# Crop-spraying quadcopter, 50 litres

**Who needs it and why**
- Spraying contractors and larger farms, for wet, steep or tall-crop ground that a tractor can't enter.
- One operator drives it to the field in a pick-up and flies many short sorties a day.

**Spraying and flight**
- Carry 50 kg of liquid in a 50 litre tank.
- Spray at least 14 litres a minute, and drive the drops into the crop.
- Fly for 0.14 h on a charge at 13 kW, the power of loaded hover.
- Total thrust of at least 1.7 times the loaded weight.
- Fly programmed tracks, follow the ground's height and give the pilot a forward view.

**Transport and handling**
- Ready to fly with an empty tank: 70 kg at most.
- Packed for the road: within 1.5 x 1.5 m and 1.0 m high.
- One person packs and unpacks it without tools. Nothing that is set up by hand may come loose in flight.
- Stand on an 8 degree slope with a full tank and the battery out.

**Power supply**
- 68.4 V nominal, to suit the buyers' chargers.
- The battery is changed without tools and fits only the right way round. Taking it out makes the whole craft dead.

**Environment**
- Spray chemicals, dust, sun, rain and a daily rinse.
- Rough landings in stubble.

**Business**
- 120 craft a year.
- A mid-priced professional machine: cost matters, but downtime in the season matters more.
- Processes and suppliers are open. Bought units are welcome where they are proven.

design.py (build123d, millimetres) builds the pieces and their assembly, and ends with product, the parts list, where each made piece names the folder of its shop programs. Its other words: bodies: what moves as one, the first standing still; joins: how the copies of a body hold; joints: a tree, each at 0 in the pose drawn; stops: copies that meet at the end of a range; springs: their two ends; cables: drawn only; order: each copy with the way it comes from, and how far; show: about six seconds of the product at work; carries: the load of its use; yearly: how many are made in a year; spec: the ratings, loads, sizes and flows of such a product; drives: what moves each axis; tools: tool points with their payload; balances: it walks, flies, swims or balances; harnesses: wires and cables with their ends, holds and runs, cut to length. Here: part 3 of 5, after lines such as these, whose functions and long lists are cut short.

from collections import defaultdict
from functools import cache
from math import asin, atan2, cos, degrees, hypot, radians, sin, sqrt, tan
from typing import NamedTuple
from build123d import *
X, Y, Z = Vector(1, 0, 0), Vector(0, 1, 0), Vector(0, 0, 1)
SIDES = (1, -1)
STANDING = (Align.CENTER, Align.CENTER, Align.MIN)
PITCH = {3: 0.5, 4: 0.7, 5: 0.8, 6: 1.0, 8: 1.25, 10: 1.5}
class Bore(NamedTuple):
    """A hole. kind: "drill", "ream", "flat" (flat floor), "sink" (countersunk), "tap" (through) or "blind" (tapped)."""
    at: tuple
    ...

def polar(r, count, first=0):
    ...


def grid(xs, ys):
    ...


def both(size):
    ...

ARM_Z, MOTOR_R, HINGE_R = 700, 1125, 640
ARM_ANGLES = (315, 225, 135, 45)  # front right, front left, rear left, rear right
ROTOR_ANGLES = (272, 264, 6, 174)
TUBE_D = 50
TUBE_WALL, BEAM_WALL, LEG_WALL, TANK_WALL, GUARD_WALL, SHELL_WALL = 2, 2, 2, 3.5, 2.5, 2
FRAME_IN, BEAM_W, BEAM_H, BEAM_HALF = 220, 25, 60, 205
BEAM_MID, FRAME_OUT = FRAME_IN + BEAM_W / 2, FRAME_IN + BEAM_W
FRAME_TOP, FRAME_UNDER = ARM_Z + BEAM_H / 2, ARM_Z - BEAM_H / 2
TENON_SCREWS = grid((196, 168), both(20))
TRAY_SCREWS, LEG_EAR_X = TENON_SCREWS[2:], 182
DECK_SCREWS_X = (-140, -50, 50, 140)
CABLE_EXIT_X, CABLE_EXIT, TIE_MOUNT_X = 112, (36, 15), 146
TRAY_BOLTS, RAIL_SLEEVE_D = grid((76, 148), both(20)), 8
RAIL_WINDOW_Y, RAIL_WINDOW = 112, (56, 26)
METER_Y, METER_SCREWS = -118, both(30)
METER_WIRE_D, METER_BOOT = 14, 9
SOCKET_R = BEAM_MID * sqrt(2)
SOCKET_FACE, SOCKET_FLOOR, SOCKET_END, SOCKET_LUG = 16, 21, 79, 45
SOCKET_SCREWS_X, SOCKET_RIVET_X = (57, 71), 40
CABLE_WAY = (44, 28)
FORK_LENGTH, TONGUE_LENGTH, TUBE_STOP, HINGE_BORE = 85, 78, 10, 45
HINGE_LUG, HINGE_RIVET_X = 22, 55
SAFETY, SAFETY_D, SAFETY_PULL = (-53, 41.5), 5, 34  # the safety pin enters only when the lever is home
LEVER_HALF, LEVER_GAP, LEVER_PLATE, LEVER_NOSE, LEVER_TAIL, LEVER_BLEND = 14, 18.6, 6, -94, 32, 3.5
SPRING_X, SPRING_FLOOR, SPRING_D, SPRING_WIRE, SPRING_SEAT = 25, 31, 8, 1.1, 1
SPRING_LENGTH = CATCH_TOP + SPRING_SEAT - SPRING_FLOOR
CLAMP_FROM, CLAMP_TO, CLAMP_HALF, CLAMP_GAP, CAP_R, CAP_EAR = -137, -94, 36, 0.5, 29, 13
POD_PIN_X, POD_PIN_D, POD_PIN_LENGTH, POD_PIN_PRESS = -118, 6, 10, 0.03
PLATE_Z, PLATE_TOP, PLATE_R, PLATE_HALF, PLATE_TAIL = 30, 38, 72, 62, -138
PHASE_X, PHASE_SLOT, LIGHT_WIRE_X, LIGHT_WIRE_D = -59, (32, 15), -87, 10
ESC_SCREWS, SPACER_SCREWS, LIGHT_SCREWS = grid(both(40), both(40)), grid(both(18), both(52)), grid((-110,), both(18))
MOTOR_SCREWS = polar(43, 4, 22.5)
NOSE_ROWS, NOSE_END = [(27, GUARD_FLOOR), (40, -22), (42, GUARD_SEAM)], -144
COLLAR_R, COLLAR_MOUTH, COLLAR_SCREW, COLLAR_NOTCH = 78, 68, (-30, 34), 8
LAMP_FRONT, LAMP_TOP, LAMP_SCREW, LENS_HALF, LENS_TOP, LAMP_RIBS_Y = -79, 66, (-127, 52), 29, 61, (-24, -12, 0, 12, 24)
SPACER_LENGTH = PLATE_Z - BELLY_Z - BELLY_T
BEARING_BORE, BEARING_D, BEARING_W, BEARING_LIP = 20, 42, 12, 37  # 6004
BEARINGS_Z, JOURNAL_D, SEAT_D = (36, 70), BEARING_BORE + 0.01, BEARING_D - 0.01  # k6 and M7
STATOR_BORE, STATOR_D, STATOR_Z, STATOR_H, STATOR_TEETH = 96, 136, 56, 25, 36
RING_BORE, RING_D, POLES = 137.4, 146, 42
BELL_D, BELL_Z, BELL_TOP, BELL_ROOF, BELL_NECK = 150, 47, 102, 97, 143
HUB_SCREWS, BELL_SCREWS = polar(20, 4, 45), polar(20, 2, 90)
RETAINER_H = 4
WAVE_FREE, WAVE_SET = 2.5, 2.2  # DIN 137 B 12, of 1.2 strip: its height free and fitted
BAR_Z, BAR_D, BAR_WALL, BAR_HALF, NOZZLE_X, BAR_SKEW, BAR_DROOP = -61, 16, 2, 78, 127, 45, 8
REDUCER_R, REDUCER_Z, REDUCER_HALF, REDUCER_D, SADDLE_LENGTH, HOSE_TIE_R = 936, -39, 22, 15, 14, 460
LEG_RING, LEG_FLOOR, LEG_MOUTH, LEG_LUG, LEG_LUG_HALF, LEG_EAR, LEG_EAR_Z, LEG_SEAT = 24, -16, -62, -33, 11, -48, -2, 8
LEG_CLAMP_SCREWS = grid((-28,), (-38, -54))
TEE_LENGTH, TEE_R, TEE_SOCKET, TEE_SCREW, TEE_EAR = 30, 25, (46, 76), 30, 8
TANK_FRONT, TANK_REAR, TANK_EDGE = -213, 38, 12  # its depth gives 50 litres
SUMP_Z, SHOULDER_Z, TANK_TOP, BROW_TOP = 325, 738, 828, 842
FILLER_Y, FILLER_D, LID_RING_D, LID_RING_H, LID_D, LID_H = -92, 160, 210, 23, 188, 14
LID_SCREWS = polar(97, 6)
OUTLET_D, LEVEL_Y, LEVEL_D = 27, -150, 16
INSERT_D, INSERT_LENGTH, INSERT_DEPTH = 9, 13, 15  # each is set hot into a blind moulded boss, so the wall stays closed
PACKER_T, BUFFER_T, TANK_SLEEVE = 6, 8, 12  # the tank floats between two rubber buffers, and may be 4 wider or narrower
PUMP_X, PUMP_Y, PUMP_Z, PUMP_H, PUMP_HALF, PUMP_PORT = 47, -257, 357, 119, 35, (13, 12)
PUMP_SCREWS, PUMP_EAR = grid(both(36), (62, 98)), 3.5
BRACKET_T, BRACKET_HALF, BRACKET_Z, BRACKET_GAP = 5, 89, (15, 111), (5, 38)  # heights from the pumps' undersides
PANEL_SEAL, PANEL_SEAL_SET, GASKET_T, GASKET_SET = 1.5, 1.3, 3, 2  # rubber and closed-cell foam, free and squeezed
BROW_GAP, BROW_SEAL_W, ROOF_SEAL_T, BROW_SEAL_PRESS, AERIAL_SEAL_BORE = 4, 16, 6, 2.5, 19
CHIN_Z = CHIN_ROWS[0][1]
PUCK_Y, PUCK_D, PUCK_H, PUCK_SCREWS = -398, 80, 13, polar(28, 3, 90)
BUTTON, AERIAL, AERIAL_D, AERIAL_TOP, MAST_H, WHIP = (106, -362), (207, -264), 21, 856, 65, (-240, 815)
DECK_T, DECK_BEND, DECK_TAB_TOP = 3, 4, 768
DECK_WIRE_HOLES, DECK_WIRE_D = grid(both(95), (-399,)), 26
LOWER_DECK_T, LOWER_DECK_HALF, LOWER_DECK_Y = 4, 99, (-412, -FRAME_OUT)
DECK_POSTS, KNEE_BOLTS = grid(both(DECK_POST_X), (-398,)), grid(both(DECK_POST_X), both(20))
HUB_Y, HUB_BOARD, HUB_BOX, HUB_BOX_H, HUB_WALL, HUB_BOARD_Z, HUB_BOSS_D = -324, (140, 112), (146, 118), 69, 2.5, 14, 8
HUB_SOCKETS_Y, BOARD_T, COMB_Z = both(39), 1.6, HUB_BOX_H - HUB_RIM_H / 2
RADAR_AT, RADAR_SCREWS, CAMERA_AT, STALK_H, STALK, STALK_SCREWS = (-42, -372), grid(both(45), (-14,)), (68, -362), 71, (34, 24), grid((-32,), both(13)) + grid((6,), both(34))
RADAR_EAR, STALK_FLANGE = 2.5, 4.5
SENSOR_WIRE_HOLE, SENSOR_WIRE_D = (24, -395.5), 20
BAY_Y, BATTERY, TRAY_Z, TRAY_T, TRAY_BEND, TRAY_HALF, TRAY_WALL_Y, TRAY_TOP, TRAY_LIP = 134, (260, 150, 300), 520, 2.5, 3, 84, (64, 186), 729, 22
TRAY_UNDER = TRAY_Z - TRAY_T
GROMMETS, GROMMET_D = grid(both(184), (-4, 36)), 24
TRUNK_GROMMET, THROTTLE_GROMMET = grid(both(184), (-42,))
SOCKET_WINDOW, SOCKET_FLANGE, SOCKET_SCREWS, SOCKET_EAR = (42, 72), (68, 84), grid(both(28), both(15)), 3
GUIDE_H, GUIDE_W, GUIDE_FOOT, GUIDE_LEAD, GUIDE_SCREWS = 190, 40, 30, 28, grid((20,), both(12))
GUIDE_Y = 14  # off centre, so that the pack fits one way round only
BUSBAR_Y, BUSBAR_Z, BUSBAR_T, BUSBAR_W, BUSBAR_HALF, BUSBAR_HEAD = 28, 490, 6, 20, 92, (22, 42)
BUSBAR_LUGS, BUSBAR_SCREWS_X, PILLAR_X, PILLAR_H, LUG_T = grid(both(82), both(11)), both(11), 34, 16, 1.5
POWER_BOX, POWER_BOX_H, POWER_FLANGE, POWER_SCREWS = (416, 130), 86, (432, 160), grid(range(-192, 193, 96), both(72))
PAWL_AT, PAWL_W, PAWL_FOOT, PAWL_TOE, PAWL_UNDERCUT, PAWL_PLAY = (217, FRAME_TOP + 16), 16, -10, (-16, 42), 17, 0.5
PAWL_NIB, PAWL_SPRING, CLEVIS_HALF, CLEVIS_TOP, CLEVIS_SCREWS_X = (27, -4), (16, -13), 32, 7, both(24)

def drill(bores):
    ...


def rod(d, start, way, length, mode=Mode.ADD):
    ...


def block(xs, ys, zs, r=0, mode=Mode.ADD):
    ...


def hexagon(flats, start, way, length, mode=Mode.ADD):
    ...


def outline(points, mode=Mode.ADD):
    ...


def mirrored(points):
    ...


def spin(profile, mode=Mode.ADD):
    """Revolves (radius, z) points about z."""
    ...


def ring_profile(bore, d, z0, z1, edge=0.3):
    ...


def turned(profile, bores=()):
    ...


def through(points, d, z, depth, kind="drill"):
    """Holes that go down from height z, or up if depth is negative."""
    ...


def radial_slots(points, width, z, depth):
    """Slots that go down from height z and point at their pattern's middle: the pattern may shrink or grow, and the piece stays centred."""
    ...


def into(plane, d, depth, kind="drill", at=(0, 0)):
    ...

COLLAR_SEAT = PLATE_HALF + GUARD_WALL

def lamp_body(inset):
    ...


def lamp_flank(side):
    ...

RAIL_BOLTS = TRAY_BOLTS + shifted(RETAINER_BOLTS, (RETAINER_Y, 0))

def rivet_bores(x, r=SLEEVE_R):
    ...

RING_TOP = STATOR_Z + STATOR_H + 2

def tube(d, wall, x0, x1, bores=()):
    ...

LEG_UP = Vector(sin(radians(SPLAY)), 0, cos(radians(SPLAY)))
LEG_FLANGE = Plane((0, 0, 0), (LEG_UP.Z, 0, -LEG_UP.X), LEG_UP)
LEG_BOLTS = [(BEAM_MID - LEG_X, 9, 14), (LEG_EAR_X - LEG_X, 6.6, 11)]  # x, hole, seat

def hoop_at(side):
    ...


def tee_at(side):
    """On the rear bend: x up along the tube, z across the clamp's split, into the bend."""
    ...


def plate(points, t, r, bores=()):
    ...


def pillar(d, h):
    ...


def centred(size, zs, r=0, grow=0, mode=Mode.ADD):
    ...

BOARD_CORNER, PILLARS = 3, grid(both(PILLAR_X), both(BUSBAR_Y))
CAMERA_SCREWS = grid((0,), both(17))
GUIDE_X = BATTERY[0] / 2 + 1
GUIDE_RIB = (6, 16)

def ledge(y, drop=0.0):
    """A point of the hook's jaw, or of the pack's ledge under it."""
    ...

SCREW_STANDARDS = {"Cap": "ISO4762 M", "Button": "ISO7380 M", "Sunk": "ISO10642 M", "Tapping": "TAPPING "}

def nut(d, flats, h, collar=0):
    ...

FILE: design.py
def make_tank_buffer():
    return turned(ring_profile(RAIL_SLEEVE_D + 1, 19, -BUFFER_T, 0, 1))


def make_pod_pin():
    return turned(pillar(POD_PIN_D, POD_PIN_LENGTH))


SET_SCREW = 8


def make_set_screw():
    with BuildPart() as p:
        spin([(0, 0), (1.25, 0), (2.5, 1.25), (2.5, SET_SCREW), (0, SET_SCREW)])
        hexagon(2.5, (0, 0, SET_SCREW), -Z, 3, Mode.SUBTRACT)
    return p.part


def make_safety_pin():
    r, end = SAFETY_D / 2 - 0.03, -2 * LEVER_HALF - 4
    return turned([(0, end), (r - 0.7, end), (r, end + 1), (r, 0), (5, 0), (5, 2), (4, 3), (4, 7), (5.5, 8), (5.5, 9), (2, 9), (2, 11), (0, 11)])  # without its two balls


STUD_LENGTH, LID_INSERT = 15, (4, 5.7)


def make_clinch_stud():
    return turned(pillar(4, STUD_LENGTH))  # without the head that sinks flush into the sheet


def make_lid_insert():
    return turned(ring_profile(3, LID_INSERT[0], -LID_INSERT[1], 0, 0.1))


def make_latch_spring():
    with BuildPart() as p:
        Cylinder(SPRING_D / 2, SPRING_LENGTH, align=STANDING)
        Hole(SPRING_D / 2 - SPRING_WIRE)
    return p.part


def hex_spacer(length, stud):
    """Hangs from z = 0, with its stud above."""
    with BuildPart() as p:
        hexagon(7, (0, 0, 0), -Z, length)
        rod(4, (0, 0, 0), Z, stud)
        rod(4, (0, 0, -length), Z, 10, Mode.SUBTRACT)
    return p.part


def make_pod_spacer():
    return hex_spacer(SPACER_LENGTH, 7)


def make_brass_pillar():
    return hex_spacer(PILLAR_H, 6)


def grommet(bore):
    r = GROMMET_D / 2
    return turned([(bore / 2, -TRAY_T - 3), (r, -TRAY_T - 3), (r + 1.5, -TRAY_T), (r, -TRAY_T), (r, 0), (r + 3, 0), (r + 3, 2), (bore / 2 + 2, 5), (bore / 2, 5)])


def make_arm_grommet():
    return grommet(13)


def make_trunk_grommet():
    return grommet(6)


def edge_grommet(opening, wall):
    """Lines a slot or a round hole in a wall that lies under z = 0."""
    with BuildPart() as p:
        for grow, z, h, mode in ((4, 0, 1, Mode.ADD), (0, -wall, wall, Mode.ADD), (2, -wall - 1, 1, Mode.ADD), (-3, -wall - 1, wall + 2, Mode.SUBTRACT)):
            with BuildSketch(Plane.XY.offset(z)):
                if isinstance(opening, tuple):
                    SlotOverall(opening[0] + grow, opening[1] + grow)
                else:
                    Circle((opening + grow) / 2)
            extrude(amount=h, mode=mode)
    return p.part


def make_window_grommet():
    return edge_grommet(RAIL_WINDOW, BEAM_WALL + TRAY_T)


def make_exit_grommet():
    return edge_grommet(CABLE_EXIT, BEAM_WALL)


def make_throttle_grommet():
    return grommet(4)


def make_edge_trim():
    """Grips the sawn end of a beam's wall, which lies at x < 0."""
    with BuildPart() as p:
        block((-6, 1.2), both(BEAM_WALL / 2 + 1.2), both(CABLE_WAY[1] / 2 - 1), 1.5)
        block((-6, 0), both(BEAM_WALL / 2), both(CABLE_WAY[1]), mode=Mode.SUBTRACT)
    return p.part


def make_deck_grommet():
    return edge_grommet(DECK_WIRE_D, DECK_T)


def make_light_grommet():
    return edge_grommet(LIGHT_WIRE_D, PLATE_TOP - PLATE_Z)


def make_phase_grommet():
    return edge_grommet(PHASE_SLOT, PLATE_TOP - PLATE_Z)


def make_sensor_grommet():
    return edge_grommet(SENSOR_WIRE_D, LOWER_DECK_T)


def make_tie_mount():
    with BuildPart() as p:
        block(both(9.5), both(9.5), (0, 1.5), 2)
        block(both(4), both(4), (0, 5), 1)
        block(both(2.2), both(5), (1.5, 3.5), mode=Mode.SUBTRACT)
    return p.part


def make_bearing_inner_ring():
    return turned(ring_profile(BEARING_BORE, 27, 0, BEARING_W, 0.05))


def make_bearing_outer_ring():
    return turned(ring_profile(27.4, BEARING_D, 0, BEARING_W))


# ======== Bought units

class Port(NamedTuple):
    """A socket of a bought unit"""
    plug: str
    at: tuple
    out: Vector
    row: Vector


ROUND_SOCKETS = {"SMA": 8.2, "M5": 5, "M8": 8}


def sockets(ports):
    for port in ports.values():
        with Locations(Plane(port.at, port.row, -port.out)):
            if port.plug.split()[0] in ROUND_SOCKETS:
                Cylinder(ROUND_SOCKETS[port.plug.split()[0]] / 2, 4, align=STANDING, mode=Mode.SUBTRACT)
            else:
                Box(1.25 * int(port.plug[-1]) + 1.5, 4.4, 3, align=STANDING, mode=Mode.SUBTRACT)  # JST GH


def arm_tube(start, end, rivets, pins=()):
    bores = [b for r in rivets for b in rivet_bores(r - start, TUBE_D / 2 + 1)] + through([(r - start, 0) for r in pins], POD_PIN_D + 0.05, TUBE_D / 2, 4)
    return tube(TUBE_D, TUBE_WALL, 0, end - start, bores)


def make_inner_tube():
    return arm_tube(SOCKET_R + SOCKET_FLOOR, HINGE_R - TUBE_STOP, (SOCKET_R + SOCKET_RIVET_X, HINGE_R - HINGE_RIVET_X))


def make_outer_tube():
    return arm_tube(HINGE_R + TUBE_STOP, MOTOR_R + CLAMP_TO, (HINGE_R + HINGE_RIVET_X,), (MOTOR_R + POD_PIN_X,))


COIL_R, COIL_HEAD, TOOTH_W = (53, 65), 5, 4.5


def stator_teeth(mode):
    with BuildSketch(Plane.XY.offset(STATOR_Z)) as teeth, PolarLocations(sum(COIL_R) / 2, STATOR_TEETH):
        Rectangle(COIL_R[1] - COIL_R[0] + 3, TOOTH_W)
    extrude(teeth.sketch, STATOR_H, mode=mode)


def make_stator_core():
    with BuildPart() as p:
        with BuildSketch(Plane.XY.offset(STATOR_Z)):
            Circle(STATOR_D / 2)
            Circle(COIL_R[1] + 0.5, mode=Mode.SUBTRACT)
            with PolarLocations(STATOR_D / 2, STATOR_TEETH, 180 / STATOR_TEETH):
                Rectangle(8, 2.5, mode=Mode.SUBTRACT)
            Circle(COIL_R[0] - 0.5)
            Circle(STATOR_BORE / 2, mode=Mode.SUBTRACT)
        extrude(amount=STATOR_H)
        stator_teeth(Mode.ADD)
    return p.part


def make_stator_winding():
    with BuildPart() as p:
        spin(ring_profile(2 * COIL_R[0], 2 * COIL_R[1], STATOR_Z - COIL_HEAD, STATOR_Z + STATOR_H + COIL_HEAD, 2))
        stator_teeth(Mode.SUBTRACT)
    return p.part


def make_magnet_ring():
    with BuildPart() as p:
        with BuildSketch(Plane.XY.offset(RING_TOP)):
            Circle(RING_D / 2)
            Circle(RING_BORE / 2, mode=Mode.SUBTRACT)
            with PolarLocations(RING_BORE / 2, POLES):
                Rectangle(4.6, 1.6, mode=Mode.SUBTRACT)
        extrude(amount=-STATOR_H - 4)
    return p.part


# 0.06 m2 of fins stand over the air inlets: the 65 W lost in loaded hover warm the case by about 45 K
ESC_BOTTOM, ESC_SHELF, ESC_TOP, ESC_END, ESC_FINS = -14, 8, 22, -68, 21
ESC_PORTS = {"light": Port("M5 3", (-32, -33, 4), -Y, X), "signal": Port("M8 4", (-31, 33, 6), Y, Z)}
ESC_POWER_Z, ESC_POWER_PITCH, PHASE_PITCH = -8.5, 11, 9  # sealed bullet sockets


def make_speed_controller():
    with BuildPart() as p:
        block((-45, 50), both(33), (ESC_BOTTOM, ESC_TOP), 5)
        block((ESC_END, 0), both(26), (ESC_BOTTOM, ESC_SHELF), 3)
        for x, y in ESC_SCREWS:
            block((x - 5, x + 5), (0.6 * y, 1.125 * y), (ESC_TOP, PLATE_Z), 4)
        for y in range(-30, 31, 4):
            block((-41, 46), (y - 0.6, y + 0.6), (ESC_BOTTOM - ESC_FINS, ESC_BOTTOM))
        drill(through(grid((PHASE_X,), (0, *both(PHASE_PITCH))), 6, ESC_SHELF, 10) + [Bore((ESC_END, y, ESC_POWER_Z), X, 6, 10) for y in both(ESC_POWER_PITCH / 2)])
        drill(through(ESC_SCREWS, 4.5, PLATE_Z, PLATE_Z - ESC_TOP))
        sockets(ESC_PORTS)
    return p.part


LIGHT_BACK = -116
LIGHT_THREADS = [into(lamp_flank(s).offset(-GUARD_WALL), 3, 8) for s in SIDES]


def make_pod_light():
    with BuildPart() as p:
        add(lamp_body(GUARD_WALL + 0.02))
        block((PLATE_TAIL, LIGHT_BACK), both(50), (PLATE_TOP, LENS_TOP - 0.5), mode=Mode.INTERSECT)
        with BuildSketch(Plane.YZ.offset(NOSE_END - 1)), Locations((0, (LENS_TOP + PLATE_Z) / 2 - 1)):
            RectangleRounded(2 * LENS_HALF, LENS_TOP - PLATE_Z + 1, 5)
        extrude(amount=6)
        block((NOSE_END, LIGHT_BACK), both(LENS_HALF - 2), (PLATE_TOP, LENS_TOP - 3))
        block((LIGHT_BACK - 5, LIGHT_SCREWS[0][0] + 5), both(25), (PLATE_TOP, PLATE_TOP + 3), 3)
        drill(LIGHT_THREADS + through(LIGHT_SCREWS, 3.4, PLATE_TOP, -3))
    return p.part


def make_nozzle_body():
    knee, reach = (BAR_HALF + 4, 0, 0), NOZZLE_X - BAR_HALF
    droop = Vector(cos(radians(BAR_DROOP)), 0, -sin(radians(BAR_DROOP)))
    with BuildPart() as p:
        rod(BAR_D - 2 * BAR_WALL - 0.1, (BAR_HALF - 14, 0, 0), X, 14)
        rod(BAR_D + 1, (BAR_HALF, 0, 0), X, 7)
        rod(BAR_D - 0.5, knee, droop, reach + 5)
        rod(14, (NOZZLE_X, 0, -34), Z, 27)
        rod(7, knee, -X, 18, Mode.SUBTRACT)
        rod(6, Vector(knee) - droop, droop, reach + 2, Mode.SUBTRACT)
        rod(5, (NOZZLE_X, 0, -34), Z, 27, Mode.SUBTRACT)
    return p.part


def make_nozzle_cap():
    with BuildPart() as p:
        spin([(0, -52), (5, -52), (6, -48), (11, -48), (13, -45), (13, -29), (10, -24), (0, -24)])
        block(both(19), both(3), (-45, -33), 2.5)
        rod(14, (0, 0, -24), -Z, 10, Mode.SUBTRACT)
        rod(2.4, (0, 0, -24), -Z, 28, Mode.SUBTRACT)
    return p.part


def make_bleed_valve():
    return turned([(0, -33), (4, -33), (6, -29), (12, -29), (12, -25), (9, -24), (9, -21), (15, -18), (15, 0), (5, 0), (5, 10), (0, 10)])


FITTING_LENGTH = 20


def make_push_fitting():
    with BuildPart() as p:
        spin([(2.5, -5.5), (4, -5.5), (4, 0), (6, 0), (6, FITTING_LENGTH - 2), (6.8, FITTING_LENGTH - 2), (6.8, FITTING_LENGTH), (2.5, FITTING_LENGTH)])
        hexagon(13, (0, 0, 0), Z, 7)
        rod(5, (0, 0, 0), Z, 7, Mode.SUBTRACT)
    return p.part


def make_hose_reducer():
    return turned([(4, -REDUCER_HALF), (10, -REDUCER_HALF), (10, -SADDLE_LENGTH / 2), (REDUCER_D / 2, -SADDLE_LENGTH / 2), (REDUCER_D / 2, REDUCER_HALF - 1), (6.5, REDUCER_HALF), (2.5, REDUCER_HALF)])


def make_reducer_collet():
    return turned(ring_profile(8, 21, -REDUCER_HALF - 4, -REDUCER_HALF, 0.8))


PUMP_FOOT = TANK_FRONT - BRACKET_T - PUMP_Y
PUMP_PORTS = [Bore((s * PUMP_HALF, -s * PUMP_PORT[0], PUMP_PORT[1]), X * -s, 16, 11) for s in SIDES]
PUMP_SOCKET = {"supply": Port("M8 3", (0, 18, 0), -Z, X)}

def make_pump_case():
    with BuildPart() as p:
        block(both(PUMP_HALF), both(30), (0, 26), 6)
        spin([(0, 26), (29, 26), (34, 30), (34, 50), (30, 53), (30, PUMP_H - 14), (31, PUMP_H - 14), (31, PUMP_H - 2), (29, PUMP_H), (0, PUMP_H)])
        with BuildSketch(Plane.XY.offset(56)), PolarLocations(30, 12, 15):
            Rectangle(3, 3)
        extrude(amount=44)
        rod(6, (0, -29, 97), -Y, 3)
        hexagon(2.5, (0, -32, 97), Y, 1.5, Mode.SUBTRACT)
        block(both(41), (PUMP_FOOT - PUMP_EAR, PUMP_FOOT), (52, PUMP_H))
        block(both(18), (0, PUMP_FOOT), (54, PUMP_H - 4))
        spin([(0, 29), (16, 29), (16, 46), (4.05, 46), (4.05, 56), (19, 56), (19, 98), (4.05, 98), (4.05, 108), (0, 108)], Mode.SUBTRACT)
        rod(56, (0, 0, 6), Z, 13, Mode.SUBTRACT)
        rod(3, (0, 0, 38), Y, 40, Mode.SUBTRACT)
        drill(PUMP_PORTS + [Bore((x, PUMP_FOOT, z), -Y, 4.5, 4) for x, z in PUMP_SCREWS])
        sockets(PUMP_SOCKET)
    return p.part


def make_pump_rotor():
    with BuildPart() as p:
        spin([(0, 32), (4, 32), (4, 56.05), (18, 56.05), (18, 97.95), (4, 97.95), (4, 106), (0, 106)])
        rod(24, (2, 0, 34), Z, 9)
    return p.part


ELBOW_REACH, TAIL_END = {"inlet": 12, "outlet": 26}, -58


def elbow(reach):
    with BuildPart() as p:
        rod(16, (-7, 0, 0), X, reach + 7)
        hexagon(19, (0, 0, 0), X, reach - 8)
        block((reach - 10, reach + 11), both(11), (-14, 11), 4)
        rod(9, (-7, 0, 0), X, reach + 12, Mode.SUBTRACT)
        rod(8, (reach, 0, 0), -Z, 14, Mode.SUBTRACT)
    return p.part


def make_inlet_elbow():
    return elbow(ELBOW_REACH["inlet"])


def make_outlet_elbow():
    return elbow(ELBOW_REACH["outlet"])


def make_hose_tail():
    bands = [point for z in (-54, -28) for point in ((8.5, z), (10, z), (10, z + 7), (8.5, z + 7))]
    return turned([(4, TAIL_END), (8.5, TAIL_END), *bands, (8.5, -14), (4, -14)])


OUTLET_BARBS_X, OUTLET_ARM_Z, OUTLET_END, COLLET_H, SEAL_T = (-98, -124), -20, -41, 5, 1.7
DRAIN_Z, DRAIN_D = -38, 20.9  # G1/2
DRAIN_THREAD = through([(0, 0)], DRAIN_D, DRAIN_Z, -10)


def make_tank_outlet():
    with BuildPart() as p:
        spin([(0, DRAIN_Z), (15, DRAIN_Z), (18, DRAIN_Z + 3), (18, -SEAL_T - 4), (23, -SEAL_T - 4), (23, -SEAL_T), (13.2, -SEAL_T), (13.2, 12), (0, 12)])
        rod(22, (0, 0, OUTLET_ARM_Z), -X, 12 - OUTLET_BARBS_X[1])
        for x in OUTLET_BARBS_X:
            rod(20, (x, 0, OUTLET_END), Z, OUTLET_ARM_Z - OUTLET_END)
        for x in OUTLET_BARBS_X:
            rod(8, (x, 0, OUTLET_END), Z, OUTLET_ARM_Z - OUTLET_END, Mode.SUBTRACT)
        rod(14, (0, 0, OUTLET_ARM_Z), -X, 7 - OUTLET_BARBS_X[1], Mode.SUBTRACT)
        rod(19, (0, 0, 12), -Z, 44, Mode.SUBTRACT)
        drill(DRAIN_THREAD)
    return p.part


def make_outlet_collet():
    return turned(ring_profile(8, 22, -COLLET_H, 0, 0.8))


def make_drain_cock():
    with BuildPart() as p:
        spin([(0, -24), (5, -24), (6, -12), (12, -12), (12, 0), (DRAIN_D / 2, 0), (DRAIN_D / 2, 8), (0, 8)])
        block(both(17), both(2), (-11, -3), 1.5)
    return p.part


def make_outlet_nut():
    return nut(26.4, 36, 7)


def make_outlet_seal():
    return turned(ring_profile(26.6, 44, -2, 0, 0.1))


LEVEL_END = -24


def make_level_sensor():
    with BuildPart() as p:
        spin([(0, LEVEL_END), (5, LEVEL_END), (7, -10), (LEVEL_D / 2, -10), (LEVEL_D / 2, 12), (4, 13), (4, 24), (7, 25), (7, 52), (4, 53), (4, 70), (0, 70)])
        hexagon(27, (0, 0, -SEAL_T), -Z, 7)
    return p.part


def make_level_nut():
    return nut(LEVEL_D, 22, 6)


def make_level_seal():
    return turned(ring_profile(LEVEL_D + 0.2, 26, -2, 0, 0.1))


LID_GASKET, LID_SCREW_SEAT, STRAINER_LEDGE, LID_THREAD, LID_PITCH = (166, 212, 2), 6, 5, 14, 6


def make_lid_gasket():
    with BuildPart() as p:
        Cylinder(LID_GASKET[1] / 2, LID_GASKET[2], align=STANDING)
        Hole(LID_GASKET[0] / 2)
        drill(through(LID_SCREWS, 6, 0, -LID_GASKET[2]))
    return p.part


def make_lid_ring():
    r, bore = LID_RING_D / 2, FILLER_D / 2
    profile = [(bore - 5, SEAL_T), (r, SEAL_T), (r, LID_RING_H - 2), (r - 1.5, LID_RING_H), (bore, LID_RING_H), (bore, STRAINER_LEDGE), (bore - 5, STRAINER_LEDGE)]
    with BuildPart() as p:
        spin(profile)
        radial_slots(LID_SCREWS, 5.5, LID_RING_H, LID_RING_H)
        radial_slots(LID_SCREWS, 10, LID_RING_H, LID_RING_H - LID_SCREW_SEAT)
    return p.part


def make_filler_lid():
    r, bore = LID_D / 2, FILLER_D / 2
    with BuildPart() as p:
        spin([(0, LID_H - 3), (bore - 4, LID_H - 3), (bore - 4, -LID_THREAD), (bore - 0.1, -LID_THREAD), (bore - 0.1, 0), (r, 0), (r - 1, LID_H - 4), (r - 5, LID_H), (0, LID_H)])
        with BuildSketch(), PolarLocations(r + 7, 18):
            Circle(10)
        extrude(amount=LID_H, mode=Mode.SUBTRACT)
        rod(18, (0, 0, LID_H - 3), -Z, 10)
    return p.part


def make_strainer():
    r = FILLER_D / 2
    with BuildPart() as p:
        spin([(0, -90), (r - 16, -90), (r - 6, 0), (r - 1, 0), (r - 1, 2), (r - 7.5, 2), (r - 17.5, -88.5), (0, -88.5)])
        drill(through(polar(40, 6), 30, -88, 2))
    return p.part


METER_OUT, METER_IN = (32, 38, -15), (-3, -104)


def make_flowmeter():
    with BuildPart() as p:
        block(both(12), both(38), (-4, 0), 4)
        with BuildSketch(Plane.XZ) as side:
            outline([(-12, -2), (-12, -88), (30, -88), (45, -72), (45, -36), (38, -22), (38, -2)])
            fillet(side.vertices(), 4)
        extrude(amount=22, both=True)
        rod(19, (METER_OUT[0], -METER_OUT[1], METER_OUT[2]), Y, 2 * METER_OUT[1])
        rod(METER_WIRE_D - 2, (0, 0, 0), Z, METER_BOOT)
        rod(17, (METER_IN[0], 0, METER_IN[1]), Z, 24)
        rod(8, (METER_OUT[0], -METER_OUT[1], METER_OUT[2]), Y, 2 * METER_OUT[1], Mode.SUBTRACT)
        rod(8, (METER_IN[0], 0, METER_IN[1]), Z, 40, Mode.SUBTRACT)
        block((-8, 33), both(12), (-72, -10), mode=Mode.SUBTRACT)
        drill(through(grid((0,), METER_SCREWS), 5.5, 0, 4))
    return p.part


SOCKET_NOSE, SOCKET_SEAT = 14, TRAY_UNDER - PANEL_SEAL_SET


def make_battery():
    w, d, h = BATTERY
    with BuildPart() as p:
        block(both(w / 2), both(d / 2), (0, h), 14)
        chamfer(p.edges().filter_by(Plane.XY), 4)
        block(both(70), both(12), (h, h + 26), 6)
        block(both(54), both(40), (h - 16, h + 14), 8, Mode.SUBTRACT)
        for s in SIDES:
            block((s * (GUIDE_X - GUIDE_RIB[0] - 0.3), s * w), [GUIDE_Y + y for y in both(GUIDE_RIB[1] / 2 + 0.3)], (0, h), mode=Mode.SUBTRACT)
        for x in range(-90, 91, 20):
            block((x - 4, x + 4), (d / 2 - 4, d), (40, 170), mode=Mode.SUBTRACT)
        block(both(SOCKET_WINDOW[0] / 2 - 0.8), both(SOCKET_WINDOW[1] / 2 - 0.8), (0, SOCKET_NOSE), 3, Mode.SUBTRACT)
        with BuildSketch(Plane.YZ), Locations((PAWL_AT[0] - BAY_Y, PAWL_AT[1] - TRAY_Z)):
            outline([ledge(PAWL_TOE[0] - 3, PAWL_PLAY), ledge(0, PAWL_PLAY), (0, 64), (PAWL_TOE[0] - 3, 64)])
        extrude(amount=PAWL_W, both=True, mode=Mode.SUBTRACT)
    return p.part


TERMINALS = through(grid(BUSBAR_SCREWS_X, both(BUSBAR_Y)), 6, BUSBAR_Z + BUSBAR_T, -12)


def make_battery_socket():
    with BuildPart() as p:
        block(both(20), both(42), (BUSBAR_Z + BUSBAR_T, SOCKET_SEAT), 3)
        centred(SOCKET_FLANGE, (SOCKET_SEAT - SOCKET_EAR, SOCKET_SEAT), 3)
        block(both(SOCKET_WINDOW[0] / 2 - 1), both(SOCKET_WINDOW[1] / 2 - 1), (SOCKET_SEAT, TRAY_Z + SOCKET_NOSE), 3)
        chamfer(p.edges().group_by(Axis.Z)[-1], 2)
        drill(TERMINALS + through(SOCKET_SCREWS, 3.6, SOCKET_SEAT, 4))
    return p.part


FOAM_T, CONTROLLER, MODULE = 2, (84, 46, 20), (46, 34, 16)
MODULE_Z = FRAME_TOP + DECK_T + FOAM_T
CONTROLLER_PORTS = {"supply": Port("JST GH 4", (CONTROLLER[0] / 2, -2, 12), X, Y), "link": Port("JST GH 3", (CONTROLLER[0] / 2, 14, 8), X, Y),
                    "satellite": Port("JST GH 6", (-28, -14, CONTROLLER[2]), Z, X), "throttle": Port("JST GH 8", (-CONTROLLER[0] / 2, -6, 14), -X, Y), "button": Port("JST GH 5", (28, -14, CONTROLLER[2]), Z, X)}
RADIO_PORTS = {"supply": Port("JST GH 7", (-8, -MODULE[1] / 2, 9), -Y, X), "link": Port("JST GH 3", (-MODULE[0] / 2, -8, 8), -X, Y), "aerial": Port("SMA", (MODULE[0] / 2, -2, 8), X, Y)}
RTK_PORTS = {"supply": Port("JST GH 4", (8, -MODULE[1] / 2, 9), -Y, X), "left": Port("SMA", (-MODULE[0] / 2, -2, 8), -X, Y), "right": Port("SMA", (-4, -6, MODULE[2]), Z, X)}


def finned_module(size, fins, ports):
    with BuildPart() as p:
        block(both(size[0] / 2), both(size[1] / 2), (0, size[2]), 4)
        for k in range(fins):
            x = 4 * k - 2 * (fins - 1)
            block((x - 0.7, x + 0.7), (0, size[1] / 2 - 3), (size[2], size[2] + 4))
        sockets(ports)
    return p.part


def make_flight_controller():
    return finned_module(CONTROLLER, 11, CONTROLLER_PORTS)


def make_rtk_receiver():
    return finned_module(MODULE, 0, RTK_PORTS)


def make_radio():
    return finned_module(MODULE, 7, RADIO_PORTS)


def make_module_pad():
    return plate(mirrored(grid((MODULE[0] / 2 - 2,), both(MODULE[1] / 2 - 2))), FOAM_T, 3)


PUCK_THREADS = through(PUCK_SCREWS, 3, 0, -8)


def make_satellite_puck():
    return turned([(0, 0), (PUCK_D / 2, 0), (PUCK_D / 2, PUCK_H - 4), (PUCK_D / 2 - 3, PUCK_H - 1), (PUCK_D / 4, PUCK_H), (0, PUCK_H)], PUCK_THREADS)


AERIAL_Z = FRAME_TOP + DECK_T + MAST_H


def make_heading_antenna():
    r, h = AERIAL_D / 2, AERIAL_TOP - AERIAL_Z
    return turned([(0, -9), (3, -9), (3, 0), (r, 0), (r, h - 1.5), (r - 1.5, h), (0, h)])


def make_whip_antenna():
    with BuildPart() as p:
        spin([(0, -9), (3.15, -9), (3.15, 0), (5, 0), (5, 12), (0, 12)])
        rod(2.4, (0, 0, 7), Vector(0, 1, 0.3).normalized(), 52)
    return p.part


def panel_seal(bore, d, bores=()):
    with BuildPart() as p:
        Cylinder(d / 2, PANEL_SEAL, align=STANDING)
        Hole(bore / 2)
        drill(bores)
    return p.part


def make_puck_gasket():
    return panel_seal(40, PUCK_D - 2, through(PUCK_SCREWS, 4, 0, -PANEL_SEAL))


def make_button_seal():
    return panel_seal(12.2, 19)


def make_whip_seal():
    return panel_seal(6.4, 10)


def make_sealing_washer():
    return panel_seal(4.1, 8)


def make_whip_nut():
    return nut(6.3, 9, 2)


def make_safety_button():
    return turned([(0, -18), (6, -18), (6, 0), (10, 0), (10, 2), (6, 4), (0, 4)])


def make_button_nut():
    return nut(12, 15, 3)


RADAR_HALF = 38


def make_height_radar():
    with BuildPart() as p:
        block(both(RADAR_HALF), both(20), (-20, 0), 5)
        chamfer(p.edges().group_by(Axis.Z)[0], 2)
        block(both(49), (-18.5, -9.5), (-RADAR_EAR, 0), 3)
        drill(through(RADAR_SCREWS, 3.4, 0, RADAR_EAR))
    return p.part


CAMERA_THREADS = through(CAMERA_SCREWS, 3, 0, 8)


def make_camera():
    with BuildPart() as p:
        block(both(26), both(23), (-48, 0), 6)
        chamfer(p.edges().group_by(Axis.Z)[0], 3)
        rod(26, (0, -23, -25), -Y, 7)
        rod(18, (0, -30, -25), Y, 2, Mode.SUBTRACT)
        drill(CAMERA_THREADS)
    return p.part


# ======== The list of pieces

def made(material, finish, *names, **more):
    return {n: {"folder": n.lower().replace(" ", "_"), "material": material, "finish": finish, **more} for n in names}


def bought(what, material, finish, grams, *threads):
    return {"bought": what, "material": material, "finish": finish, "grams": grams, **({"threads": list(threads)} if threads else {})}


def thread(male, d, start, end, pitch=None):
    start, end = ((0, 0, v) if isinstance(v, (int, float)) else v for v in (start, end))
    return {"male": male, "d": d, "pitch": pitch or PITCH[d], "from": list(start), "to": list(end)}


def tapped(bores, pitch=None):
    return [thread(False, b.d, b.at, Vector(b.at) + b.along * b.depth, pitch) for b in bores]


ALU, HARD_ALU, SHEET, STAINLESS = "aluminium 6061-T6", "aluminium 7075-T6", "aluminium 5052-H32", "stainless steel 303"
BLACK, DARK, WHITE, BLUE = "#1c1d1f anodised", "#232426 plastic", "#efede6 plastic", "#1558b8 plastic"
STATOR, NOZZLE = "wound stator 136 x 25, 36 slots, 45 rpm/V, 80 V, 9000 W peak at the shaft", "elbow nozzle body with drip valve, screen, bayonet cap and flat-fan tip 110-05"
PUMP, LID = "brushless pump motor with diaphragm head and driver, 48 to 80 V 120 W, 8 L/min, IP67", "vented screw lid for sprayer tanks with ring and seal, 210 mm"
REDUCER, ELBOW, CARBON = "push-in reducer 12 to 8 mm", "brass swivel elbow M16x1.5 with hose tail and two clamps", "roll-wrapped carbon fibre tube 50 x 46 with an insulating glass outer ply, ground to h9, cut and drilled"
OUTLET = "tank bulkhead outlet G3/4 with 80 mesh strainer, drain port and two 14 mm push-in ports"
PIECES = {
    **made("ASA", WHITE, "Canopy", "Chin"), **made("HDPE", "#e9eaec plastic", "Tank"), **made("ABS V0", DARK, "Power cover"),
    **made("PA6-GF30", DARK, "Guard bowl", "Guard collar", "Lamp hood"),
    **made("PA6-GF30", "#303134 plastic", "Blade CCW", "Blade CW"),
    **made("PA12", DARK, "Guard foot", "Hose saddle", "Right tee", "Left tee", "Tee cap", "Tank handle", "Camera stalk", "Battery guide", "Hub box", "Hub lid", "Hinge liner", "Cable guide"),
    **made(ALU, BLACK, "Front bulkhead", "Rear bulkhead", "Right rail", "Left rail", "Arm socket", "Leg socket", "Crossbar", "Hinge fork", "Hinge tongue",
           "Pod saddle", "Pod cap", "Motor plate", "Stator carrier", "Motor bell", "Propeller hub", "Top plate", "Nozzle post A", "Nozzle post B", "Nozzle bar",
           "Deck post", "Antenna mast", "Nose knee", "Pump bracket", "Battery latch", "Latch clevis", "Tube plug"),
    **made(ALU, "aluminium", "Outer spacer", "Inner spacer"), **made(ALU, "#1c1d1f paint", "Leg hoop"),
    **made(SHEET, BLACK, "Upper deck", "Lower deck", "Battery tray", "Tank retainer", "Retainer packer"),
    **made(STAINLESS, "stainless steel", "Pivot sleeve", "Shaft retainer"), **made("alloy steel 42CrMo4", "nickel", "Motor shaft", "Hinge pin", "Lever pin", "Catch pin"),
    **made(HARD_ALU, BLACK, "Latch lever", "Belly plate"), **made("stainless steel 304", "stainless steel", "Latch spring"), **made("acetal (POM)", DARK, "Blade washer"),
    **made("rubber EPDM", "black rubber", "Tank pad", "Lid gasket", "Puck gasket", "Socket gasket", "Front comb", "Rear comb"),
    **made("foam", "grey rubber", "Hub gasket", "Module pad", "Cover gasket", "Brow seal"),
    **made("copper", "tin", "Busbar"), **made("FR4", "green", "Hub board", "Power board"),
    **{f"Lock nut M{d}": {"bought": f"ISO10511 M{d}", "finish": "stainless steel"} for d in (3, 4, 5, 6)}, "E clip": {"bought": "DIN6799 4"},
    "Wave washer M12": bought(f"waved spring washer 13 x 24 x 1.2, {WAVE_FREE} high when free, to DIN 137 B", "stainless spring steel 301", "stainless steel", 3),
    "Pivot washer": bought("large washer 8.4 x 24 x 2 to ISO 7093", "stainless steel 304", "blackened steel", 6),
    "Pod pin": bought(f"parallel pin {POD_PIN_D} m6 x {POD_PIN_LENGTH} to ISO 2338", STAINLESS, "stainless steel", 2.2),
    "Set screw": bought(f"cup point set screw M5 x {SET_SCREW} to ISO 4029", "stainless steel 304", "stainless steel", 0.8, thread(True, 5, 0, SET_SCREW)),
    "Safety pin": bought(f"ball lock pin {SAFETY_D} x {2 * LEVER_HALF} with button head and lanyard", "stainless steel 420", "blackened steel", 9),
    "Clinch stud": bought(f"flush-head self-clinching stud M4 x {STUD_LENGTH}", "stainless steel 304", "stainless steel", 1.4, thread(True, 4, TRAY_T, STUD_LENGTH)),
    "Lid insert": bought("knurled heat-set insert M3 x 5.7", "brass C360", "brass", 0.3, thread(False, 3, 0, -LID_INSERT[1])),
    "Bearing inner ring": {"bought": "BEARING 6004"}, "Bearing outer ring": {"bought": "BEARING 6004"},
    "Hinge bush": bought("bronze-backed PTFE flanged bush 8 x 10 x 7.5, 250 MPa static", "phosphor bronze", "bronze", 2),
    "Rail sleeve": bought("spacer sleeve 8 x 5.3 x 23", ALU, "aluminium", 1.8), "Tank sleeve": bought(f"spacer sleeve 8 x 5.3 x {TANK_SLEEVE}", STAINLESS, "stainless steel", 2.6),
    "Tank buffer": bought(f"rubber buffer washer 19 x 9 x {BUFFER_T}", "rubber EPDM", "black rubber", 2),
    "Blind rivet": bought("blind rivet 4.8 x 10 stainless, closed end", "stainless steel 304", "stainless steel", 1.5),
    **{f"Rivet nut M{d}": bought(f"knurled blind rivet nut M{d}, flush head", "stainless steel 304", "stainless steel", grams, thread(False, d, 0, -length)) for d, length, grams in ((4, 10, 1.2), (5, 11, 1.6))},
    "Chin nut": bought("knurled flanged press-in insert M4", "brass C360", "brass", 1.7, thread(False, 4, -1.9, 5)),
    "Tank insert": bought(f"knurled heat-set insert M5 x {INSERT_LENGTH}", "brass C360", "brass", 5, thread(False, 5, 0, -INSERT_LENGTH)),
    "Pod spacer": bought("hexagon spacer M4 x 70, male and female", ALU, "aluminium", 8, thread(True, 4, 0, 7), thread(False, 4, -SPACER_LENGTH, 10 - SPACER_LENGTH)),
    "Brass pillar": bought("hexagon spacer M4 x 16, male and female, brass", "brass C360", "brass", 5, thread(True, 4, 0, 6), thread(False, 4, -PILLAR_H, 10 - PILLAR_H)),
    "Arm grommet": bought("gripping grommet 24 x 13", "rubber EPDM", "black rubber", 4), "Trunk grommet": bought("gripping grommet 24 x 6", "rubber EPDM", "black rubber", 5),
    "Throttle grommet": bought("gripping grommet 24 x 4", "rubber EPDM", "black rubber", 5), "Edge trim": bought("edge trim for 2 mm sheet, 26 long", "rubber EPDM", "black rubber", 0.5),
    "Antenna seal": bought(f"self-adhesive closed-cell foam ring 36 x {AERIAL_SEAL_BORE} x {ROOF_SEAL_T}", "foam", "grey rubber", 0.6),
    **{f"{name} grommet": bought(f"open grommet for {opening}", "rubber EPDM", "black rubber", grams) for name, opening, grams in (
        ("Window", "a 56 x 26 slot", 2), ("Exit", "a 36 x 15 slot", 1), ("Deck", "a 26 mm hole", 1),
        ("Sensor", "a 20 mm hole", 0.8), ("Light", "a 10 mm hole", 0.5), ("Phase", "a 32 x 15 slot", 1.5))},
    "Tie mount": bought("adhesive cable tie mount 19 x 19", "PA6", DARK, 1),
    "Inner tube": bought(CARBON + ", 280 long", "carbon fibre", "#27282a plastic", 131), "Outer tube": bought(CARBON + ", 381 long", "carbon fibre", "#27282a plastic", 178),
    "Stator core": bought(STATOR, "electrical steel M270-35A", "#2f6f55 paint", 850), "Stator winding": bought(STATOR, "copper", "copper", 380),
    "Magnet ring": bought("outrunner rotor ring 146 x 29 with 42 NdFeB magnets", "steel", "nickel", 390),
    "Speed controller": bought("potted field-oriented motor controller, 80 V, 120 A a phase, 200 A peak, PWM and CAN, sealed plugs, IPX7", ALU, BLACK, 480),
    "Pod light": bought("sealed LED navigation light 12 V 2 W", "PC", "#bfe6ff plastic", 40, *tapped(LIGHT_THREADS)),
    "Nozzle body": bought(NOZZLE, "PA6-GF30", DARK, 12), "Nozzle cap": bought(NOZZLE, "acetal (POM)", BLUE, 10),
    "Bleed valve": bought("air bleed cock M10 with seal", "PA6-GF30", DARK, 24, thread(True, 10, 0, 10)),
    "Push fitting": bought("push-in fitting M8 for 8 mm hose, sealed thread", "stainless steel 316", DARK, 12, thread(True, 8, 0, -5.5)),
    "Hose reducer": bought(REDUCER, "PBT-GF30", DARK, 10), "Reducer collet": bought(REDUCER, "acetal (POM)", BLUE, 1.5),
    "Pump case": bought(PUMP, "PA6-GF30", DARK, 520, *tapped(PUMP_PORTS, 1.5)), "Pump rotor": bought(PUMP, "steel", "steel", 180),
    **{f"{end} elbow": bought(ELBOW, "brass CW617N", "brass", 55, thread(True, 16, (0, 0, 0), (-7, 0, 0), 1.5)) for end in ("Inlet", "Outlet")},
    "Hose tail": bought(ELBOW, "stainless steel 316", "stainless steel", 22),
    "Tank outlet": bought(OUTLET, "PP", "#55585e plastic", 80, thread(True, 26.4, 0, 12, 1.814), *tapped(DRAIN_THREAD, 1.814)), "Outlet collet": bought(OUTLET, "acetal (POM)", BLUE, 1.5),
    "Drain cock": bought("twist drain cock G1/2 with seal and hose tail", "PP", "#55585e plastic", 9, thread(True, DRAIN_D, 0, 8, 1.814)),
    "Outlet nut": bought("drain-slotted back nut G3/4", "PP", DARK, 4, thread(False, 26.4, 0, 7, 1.814)), "Outlet seal": bought("flat seal 44 x 26.6 x 2", "rubber FKM", "black rubber", 3),
    "Level sensor": bought("float level switch M16, reed contact", "PP", "white plastic", 20, thread(True, LEVEL_D, 0, 12, 1.5)),
    "Level nut": bought("back nut M16x1.5", "PP", DARK, 1.5, thread(False, LEVEL_D, 0, 6, 1.5)), "Level seal": bought("flat seal 26 x 16.2 x 2", "rubber FKM", "black rubber", 1),
    "Lid ring": bought(LID, "PP", "#23222b plastic", 170),
    "Filler lid": bought(LID, "PP", DARK, 150), "Strainer": bought("basket strainer 150 mm", "PP", "white plastic", 50),
    "Flowmeter": bought("turbine flowmeter 1 to 12 L/min with filter and twin outlet, 5 V pulse output", "PA6-GF30", DARK, 140),
    "Battery": bought("smart lithium battery pack 18S 68.4 V 30 Ah with BMS protection, thermistor, fuse, precharge, current sensor and power switch", "PC-ABS V0", "#3a3c40 plastic", 14000),
    "Battery socket": bought("blade battery connector socket 100 V 350 A, 700 A for 10 s, potted, with data contacts", "PA6-GF30 V0", DARK, 220, *tapped(TERMINALS)),
    "Flight controller": bought("flight controller with inertial sensors and compass, 5 V 3 W", ALU, "#55585c paint", 95),
    "RTK receiver": bought("dual-antenna RTK receiver, CAN, 5 V 1 W", ALU, BLACK, 35), "Radio": bought("telemetry and video radio 12 V 5 W", ALU, BLACK, 45),
    "Satellite puck": bought("GNSS receiver with compass, 5 V 0.5 W", "ASA", "#4c5254 plastic", 60, *tapped(PUCK_THREADS)),
    "Heading antenna": bought("helical GNSS antenna with lead", "ASA", DARK, 22, thread(True, 6, 0, -9)),
    "Whip antenna": bought("bulkhead whip antenna with lead", "brass C360", DARK, 8, thread(True, 6.3, 0, -9, 0.7)),
    **{name: bought(f"flat seal {size} x 1.5", "rubber EPDM", "black rubber", 0.2) for name, size in (("Button seal", "19 x 12.2"), ("Whip seal", "10 x 6.4"), ("Sealing washer", "8 x 4.1"))},
    "Whip nut": bought("SMA bulkhead nut", "brass C360", "brass", 0.6, thread(False, 6.3, 0, 2, 0.7)),
    "Safety button": bought("sealed lit push button M12, 5 V", "PC", "white plastic", 5, thread(True, 12, 0, -12, 0.75)),
    "Button nut": bought("panel nut M12x0.75", "brass C360", "nickel", 2, thread(False, 12, 0, 3, 0.75)),
    "Height radar": bought("millimetre-wave height radar, CAN, 12 V 2 W", "PC", DARK, 70), "Camera": bought("sealed pilot's camera 12 V 2 W", "PC-ABS", DARK, 90, *tapped(CAMERA_THREADS)),
}

# ======== Where each copy goes, in the order of assembly

PLACES, BODIES, ORDER, JOINS, JOINTS, STOPS, SPRINGS, DRIVES = defaultdict(list), defaultdict(list, frame=[]), [], [], [], [], [], []
ARM_GRIPS, LANYARDS = {}, []


def point(frame, *at):
    return [round(v, 3) for v in (frame * Pos(*at)).position]


def way(frame, direction):
    return [round(v, 5) for v in (frame * Pos(direction)).position - frame.position]


def facing(at, direction):
    return Plane(at, z_dir=direction).location


class Bench:
    """Puts copies in a frame, on a body, and notes each step."""

    def __init__(self, steps, frame=Location(), body="frame"):
        self.steps, self.frame, self.body = steps, frame, body

    def at(self, place=Location(), body=None):
        return Bench(self.steps, self.frame * place, body or self.body)

    def copies(self, piece, places=Location()):
        first = len(PLACES[piece])
        PLACES[piece] += [self.frame * place for place in (places if isinstance(places, list) else [places])]
        names = [f"{piece}-{k + 1}" for k in range(first, len(PLACES[piece]))]
        BODIES[self.body] += names
        return names

    def step(self, names, source=None, travel=60):
        self.steps.append({"put": names, **({"from": way(self.frame, source), "travel": travel} if self.steps and source else {})})
        return names

    def put(self, piece, places=Location(), source=Z, travel=60, join=None):
        names = self.step(self.copies(piece, places), source, travel)
        JOINS.extend([name, *join] for name in names if join)
        return names if isinstance(places, list) else names[0]

    def screw(self, kind, d, length, points, out, clear=3, locked_in=None):
        # Every machine screw without a lock nut takes medium thread locker; it is listed, as "glue", only on pivots and shafts
        piece = f"{kind} screw {d}x{length}"
        PIECES[piece] = {"bought": f"{SCREW_STANDARDS[kind]}{d}x{length}", "finish": "stainless steel"}
        return self.put(piece, [facing(p, out) for p in points], out, length + clear, locked_in and (locked_in, "glue"))

    def aside(self, name):
        self.steps.append({"group": name, "steps": []})
        return Bench(self.steps[-1]["steps"], self.frame, self.body)

    def fit(self, name, source, travel):
        self.step(["@" + name], source, travel)


def level(points, z):
    return [(x, y, z) for x, y in points]


def spots(points, z):
    return [Pos(x, y, z) for x, y in points]


def hinge(name, on, moves, frame, at, axis, **more):
    JOINTS.append({"name": name, "type": "hinge", "on": on, "moves": moves, "at": point(frame, *at), "axis": way(frame, axis), **more})


ARMS = [Pos(0, 0, ARM_Z) * Rot(0, 0, angle) for angle in ARM_ANGLES]
FRONT, RIGHT, REAR, LEFT = (Pos(0, 0, ARM_Z) * Rot(0, 0, angle) * Pos(0, -BEAM_MID, 0) for angle in (0, 90, 180, 270))
BAY, HUB_BOX_AT, SUMP = Pos(0, BAY_Y, 0), Pos(0, HUB_Y, CHIN_Z), Pos(0, FILLER_Y, SUMP_Z)
METERS = [Pos(s * BEAM_MID, METER_Y, FRAME_UNDER) * Rot(0, 0, 90 - 90 * s) for s in SIDES]
PUMPS = [Pos(s * PUMP_X, PUMP_Y, PUMP_Z) for s in SIDES]
PARKED = [(arm - rotor) % 180 - 90 for arm, rotor in zip(ARM_ANGLES, ROTOR_ANGLES)]  # blades across the arm, for folding


def build_frame(shop):
    def screw_beam(bench, place, later=()):
        for s in SIDES:
            bench.at(place).screw("Button", 6, 12, [(x, s * BEAM_W / 2, z) for x, z in mirrored(TENON_SCREWS) if s < 0 or (x, z) not in later], Y * s)

    def trim(bench, place, end, name):
        bench.at(place * Pos(end * BEAM_HALF, (BEAM_W - BEAM_WALL) / 2, 0) * Rot(0, 0, 90 - 90 * end)).put("Edge trim", source=X, travel=10, join=(name, "glue"))

    def bulkhead(bench, piece, place, arms):
        name = bench.put(piece, place)
        if piece == "Rear bulkhead":
            for s in SIDES:
                trim(bench, place, s, name)
        for k in arms:
            bench.put("Arm socket", ARMS[k] * Pos(SOCKET_R, 0, 0), X * (1 if k in (0, 3) else -1))
        screw_beam(bench, place)

    bulkhead(shop, "Front bulkhead", FRONT, (0, 1))
    trim(shop, RIGHT, 1, shop.put("Right rail", RIGHT, Y))
    trim(shop, LEFT, -1, shop.put("Left rail", LEFT, Y))
    bulkhead(shop.aside("rear end"), "Rear bulkhead", REAR, (2, 3))
    shop.fit("rear end", Y, 60)
    for side, place, name in ((1, RIGHT, "Right rail-1"), (-1, LEFT, "Left rail-1")):
        screw_beam(shop, place, [(side * y, z) for y, z in TRAY_SCREWS])
        shop.put("Rail sleeve", [facing((side * FRAME_OUT, y, ARM_Z + z), X * side) for y, z in RAIL_BOLTS], X * side, 26)
        shop.put("Rivet nut M5", [facing((side * BEAM_MID, METER_Y + y, FRAME_UNDER), -Z) for y in METER_SCREWS], -Z, 15, (name, "crimp"))
    shop.put("Rivet nut M5", spots(grid(DECK_SCREWS_X, (-BEAM_MID,)), FRAME_TOP), Z, 15, ("Front bulkhead-1", "crimp"))
    shop.put("Rivet nut M5", spots(grid(CLEVIS_SCREWS_X, (BEAM_MID,)), FRAME_TOP), Z, 15, ("Rear bulkhead-1", "crimp"))
    shop.put("Exit grommet", [Plane((x, -BEAM_MID, FRAME_UNDER), X, -Z).location for x in both(CABLE_EXIT_X)], -Z, 10)
    shop.put("Rail sleeve", [facing((x, -FRAME_OUT, ARM_Z + z), -Y) for x, z in KNEE_BOLTS], -Y, 26)
    shop.put("Tie mount", Pos(TIE_MOUNT_X, -BEAM_MID - 2, FRAME_UNDER) * Rot(180, 0, 0), -Z, 10, ("Front bulkhead-1", "glue"))


def build_legs(shop):
    for side in SIDES:
        legs = [shop.at(hoop_at(side) * Pos(0, y, 0)) for y in both(BEAM_MID)]
        sockets = [leg.put("Leg socket", source=-LEG_UP) for leg in legs]
        for leg in legs:
            for (x, _, _), size in zip(LEG_BOLTS, (8, 6)):
                leg.at(LEG_FLANGE.location).screw("Cap", size, 20, [(x, 0, -LEG_SEAT)], -Z)
        hoop = shop.at(hoop_at(side)).put("Leg hoop", Rot(0, 0, 90 - 90 * side), -Z)
        for leg, socket in zip(legs, sockets):
            leg.screw("Cap", 4, 20, [(x, LEG_LUG_HALF - 0.5, z) for x, z in LEG_CLAMP_SCREWS], Y)
            JOINS.append([socket, hoop, "clamp"])
    bench, plane = shop.aside("crossbar"), tee_at(1)[0]
    bar = bench.put("Crossbar", Pos(0, plane.origin.Y, plane.origin.Z))
    tees = [bench.put(piece, tee_at(s)[0].location, X * s, 40, (bar, "glue")) for s, piece in zip(SIDES, ("Right tee", "Left tee"))]
    shop.fit("crossbar", plane.z_dir, 40)
    for n, (side, tee) in enumerate(zip(SIDES, tees), 1):
        clamp = shop.at(tee_at(side)[0].location * Rot(0, 0, 90 - 90 * side))
        clamp.put("Tee cap", source=-Z, travel=25)
        clamp.screw("Cap", 4, 25, level(grid((0,), both(TEE_SCREW)), TEE_EAR), Z)
        clamp.put("Lock nut M4", [facing((0, y, -TEE_EAR), -Z) for y in both(TEE_SCREW)], -Z, 12)
        JOINS.append([tee, f"Leg hoop-{n}", "clamp"])


def build_battery_bay(shop):
    bench = shop.aside("battery bay").at(BAY)
    tray = bench.put("Battery tray")
    bench.put("Clinch stud", [facing(at, -Z) for at in level(POWER_SCREWS, TRAY_Z)], Z, 25, (tray, "crimp"))
    bench.put("Arm grommet", spots(GROMMETS, TRAY_Z), Z, 230)
    bench.put("Trunk grommet", Pos(*TRUNK_GROMMET, TRAY_Z), Z, 230)
    bench.put("Throttle grommet", Pos(*THROTTLE_GROMMET, TRAY_Z), Z, 230)
    for angle in (0, 180):
        guide = bench.at(Pos(0, GUIDE_Y, 0) * Rot(0, 0, angle) * Pos(GUIDE_X, 0, TRAY_Z))
        guide.put("Battery guide")
        guide.screw("Button", 5, 16, level(GUIDE_SCREWS, -TRAY_T), -Z)
        guide.put("Lock nut M5", spots(GUIDE_SCREWS, 6), Z, 12)
    bench.put("Socket gasket", Pos(0, 0, SOCKET_SEAT), -Z)
    bench.put("Battery socket", source=-Z)
    bench.screw("Sunk", 3, 12, level(SOCKET_SCREWS, TRAY_Z), Z)
    bench.put("Lock nut M3", [facing(at, -Z) for at in level(SOCKET_SCREWS, SOCKET_SEAT - SOCKET_EAR)], -Z, 10)
    bench.put("Busbar", spots(grid((0,), both(BUSBAR_Y)), BUSBAR_Z), -Z)
    bench.screw("Button", 6, 16, level(grid(BUSBAR_SCREWS_X, both(BUSBAR_Y)), BUSBAR_Z), -Z)
    bench.put("Brass pillar", spots(PILLARS, BUSBAR_Z), -Z, 10)
    bench.put("Power board", Pos(0, 0, BUSBAR_Z - PILLAR_H) * Rot(180, 0, 0), -Z)
    bench.screw("Button", 4, 8, level(PILLARS, BUSBAR_Z - PILLAR_H - BOARD_T), -Z)
    shop.fit("battery bay", -Z, 240)
    for s in SIDES:
        shop.screw("Button", 5, 35, [(s * FRAME_OUT, y, ARM_Z + z) for y, z in TRAY_BOLTS], X * s)
        shop.put("Lock nut M5", [facing((s * (FRAME_IN - TRAY_T), y, ARM_Z + z), X * -s) for y, z in TRAY_BOLTS], X * -s, 12)
        shop.screw("Button", 6, 12, [(s * (FRAME_IN - TRAY_T), y, ARM_Z + z) for y, z in TRAY_SCREWS], X * -s)
        shop.put("Window grommet", Plane((s * (FRAME_IN - TRAY_T), RAIL_WINDOW_Y, ARM_Z), Y, X * -s).location, X * -s, 10)

def build_pod(bench, n):
    """Motor, controller and light on their plate."""
    turning = bench.at(body=f"rotor {n}")
    carrier = bench.put("Stator carrier")
    inner_rings = []
    for z in BEARINGS_Z[::-1]:
        if inner_rings:
            bench.put("Outer spacer", source=-Z)
            turning.put("Inner spacer", source=-Z)
        outer, inner = bench.step(bench.copies("Bearing outer ring", Pos(0, 0, z)) + turning.copies("Bearing inner ring", Pos(0, 0, z)), -Z)
        JOINS.append([outer, carrier, "press"])
        inner_rings.append(inner)
    core, _ = bench.step(bench.copies("Stator core") + bench.copies("Stator winding"), Z)
    # The bell goes on with its shaft, which the upper bearing guides for 18 mm before the magnets reach the stator
    cup = turning.at(Rot(0, 0, ROTOR_ANGLES[n - 1] - ARM_ANGLES[n - 1])).aside(f"bell {n}")
    ring = cup.put("Magnet ring", source=-Z, join=(cup.put("Motor bell"), "glue"))
    shaft = cup.put("Motor shaft", source=-Z, travel=70)
    cup.screw("Sunk", 4, 12, level(BELL_SCREWS, BELL_TOP), Z)
    turning.fit(f"bell {n}", Z, 70)
    JOINS.extend([[core, carrier, "glue"], *[[ring, shaft, "press"] for ring in inner_rings]])
    turning.put("Shaft retainer", source=-Z)
    turning.screw("Button", 8, 20, [(0, 0, BEARINGS_Z[0] - RETAINER_H)], -Z, locked_in=shaft)
    base = bench.aside(f"pod base {n}")
    base.put("Motor plate")
    base.put("Light grommet", Pos(LIGHT_WIRE_X, 0, PLATE_TOP), Z, 12)
    base.put("Phase grommet", Plane((PHASE_X, 0, PLATE_Z), Y, -Z).location, -Z, 12)
    base.put("Guard collar")
    for s in SIDES:
        base.screw("Button", 3, 8, [(COLLAR_SCREW[0], s * COLLAR_SEAT, COLLAR_SCREW[1])], Y * s)
    bench.fit(f"pod base {n}", -Z, 40)
    bench.screw("Button", 5, 20, level(MOTOR_SCREWS, PLATE_Z), -Z)
    bench.put("Speed controller", source=-Z)
    bench.screw("Cap", 4, 16, level(ESC_SCREWS, ESC_TOP), -Z)
    bench.put("Pod spacer", spots(SPACER_SCREWS, PLATE_Z), -Z, 12)
    bench.put("Pod light")
    bench.screw("Button", 3, 8, level(LIGHT_SCREWS, PLATE_TOP + 3), Z)
    DRIVES.append({"joint": f"rotor {n}", "by": [core, ring], "rated": 18, "peak": 35, "speed": 2400 * 6})  # 260 N at 1700 rpm and 16 N m, 520 N at 2400 rpm and 33 N m
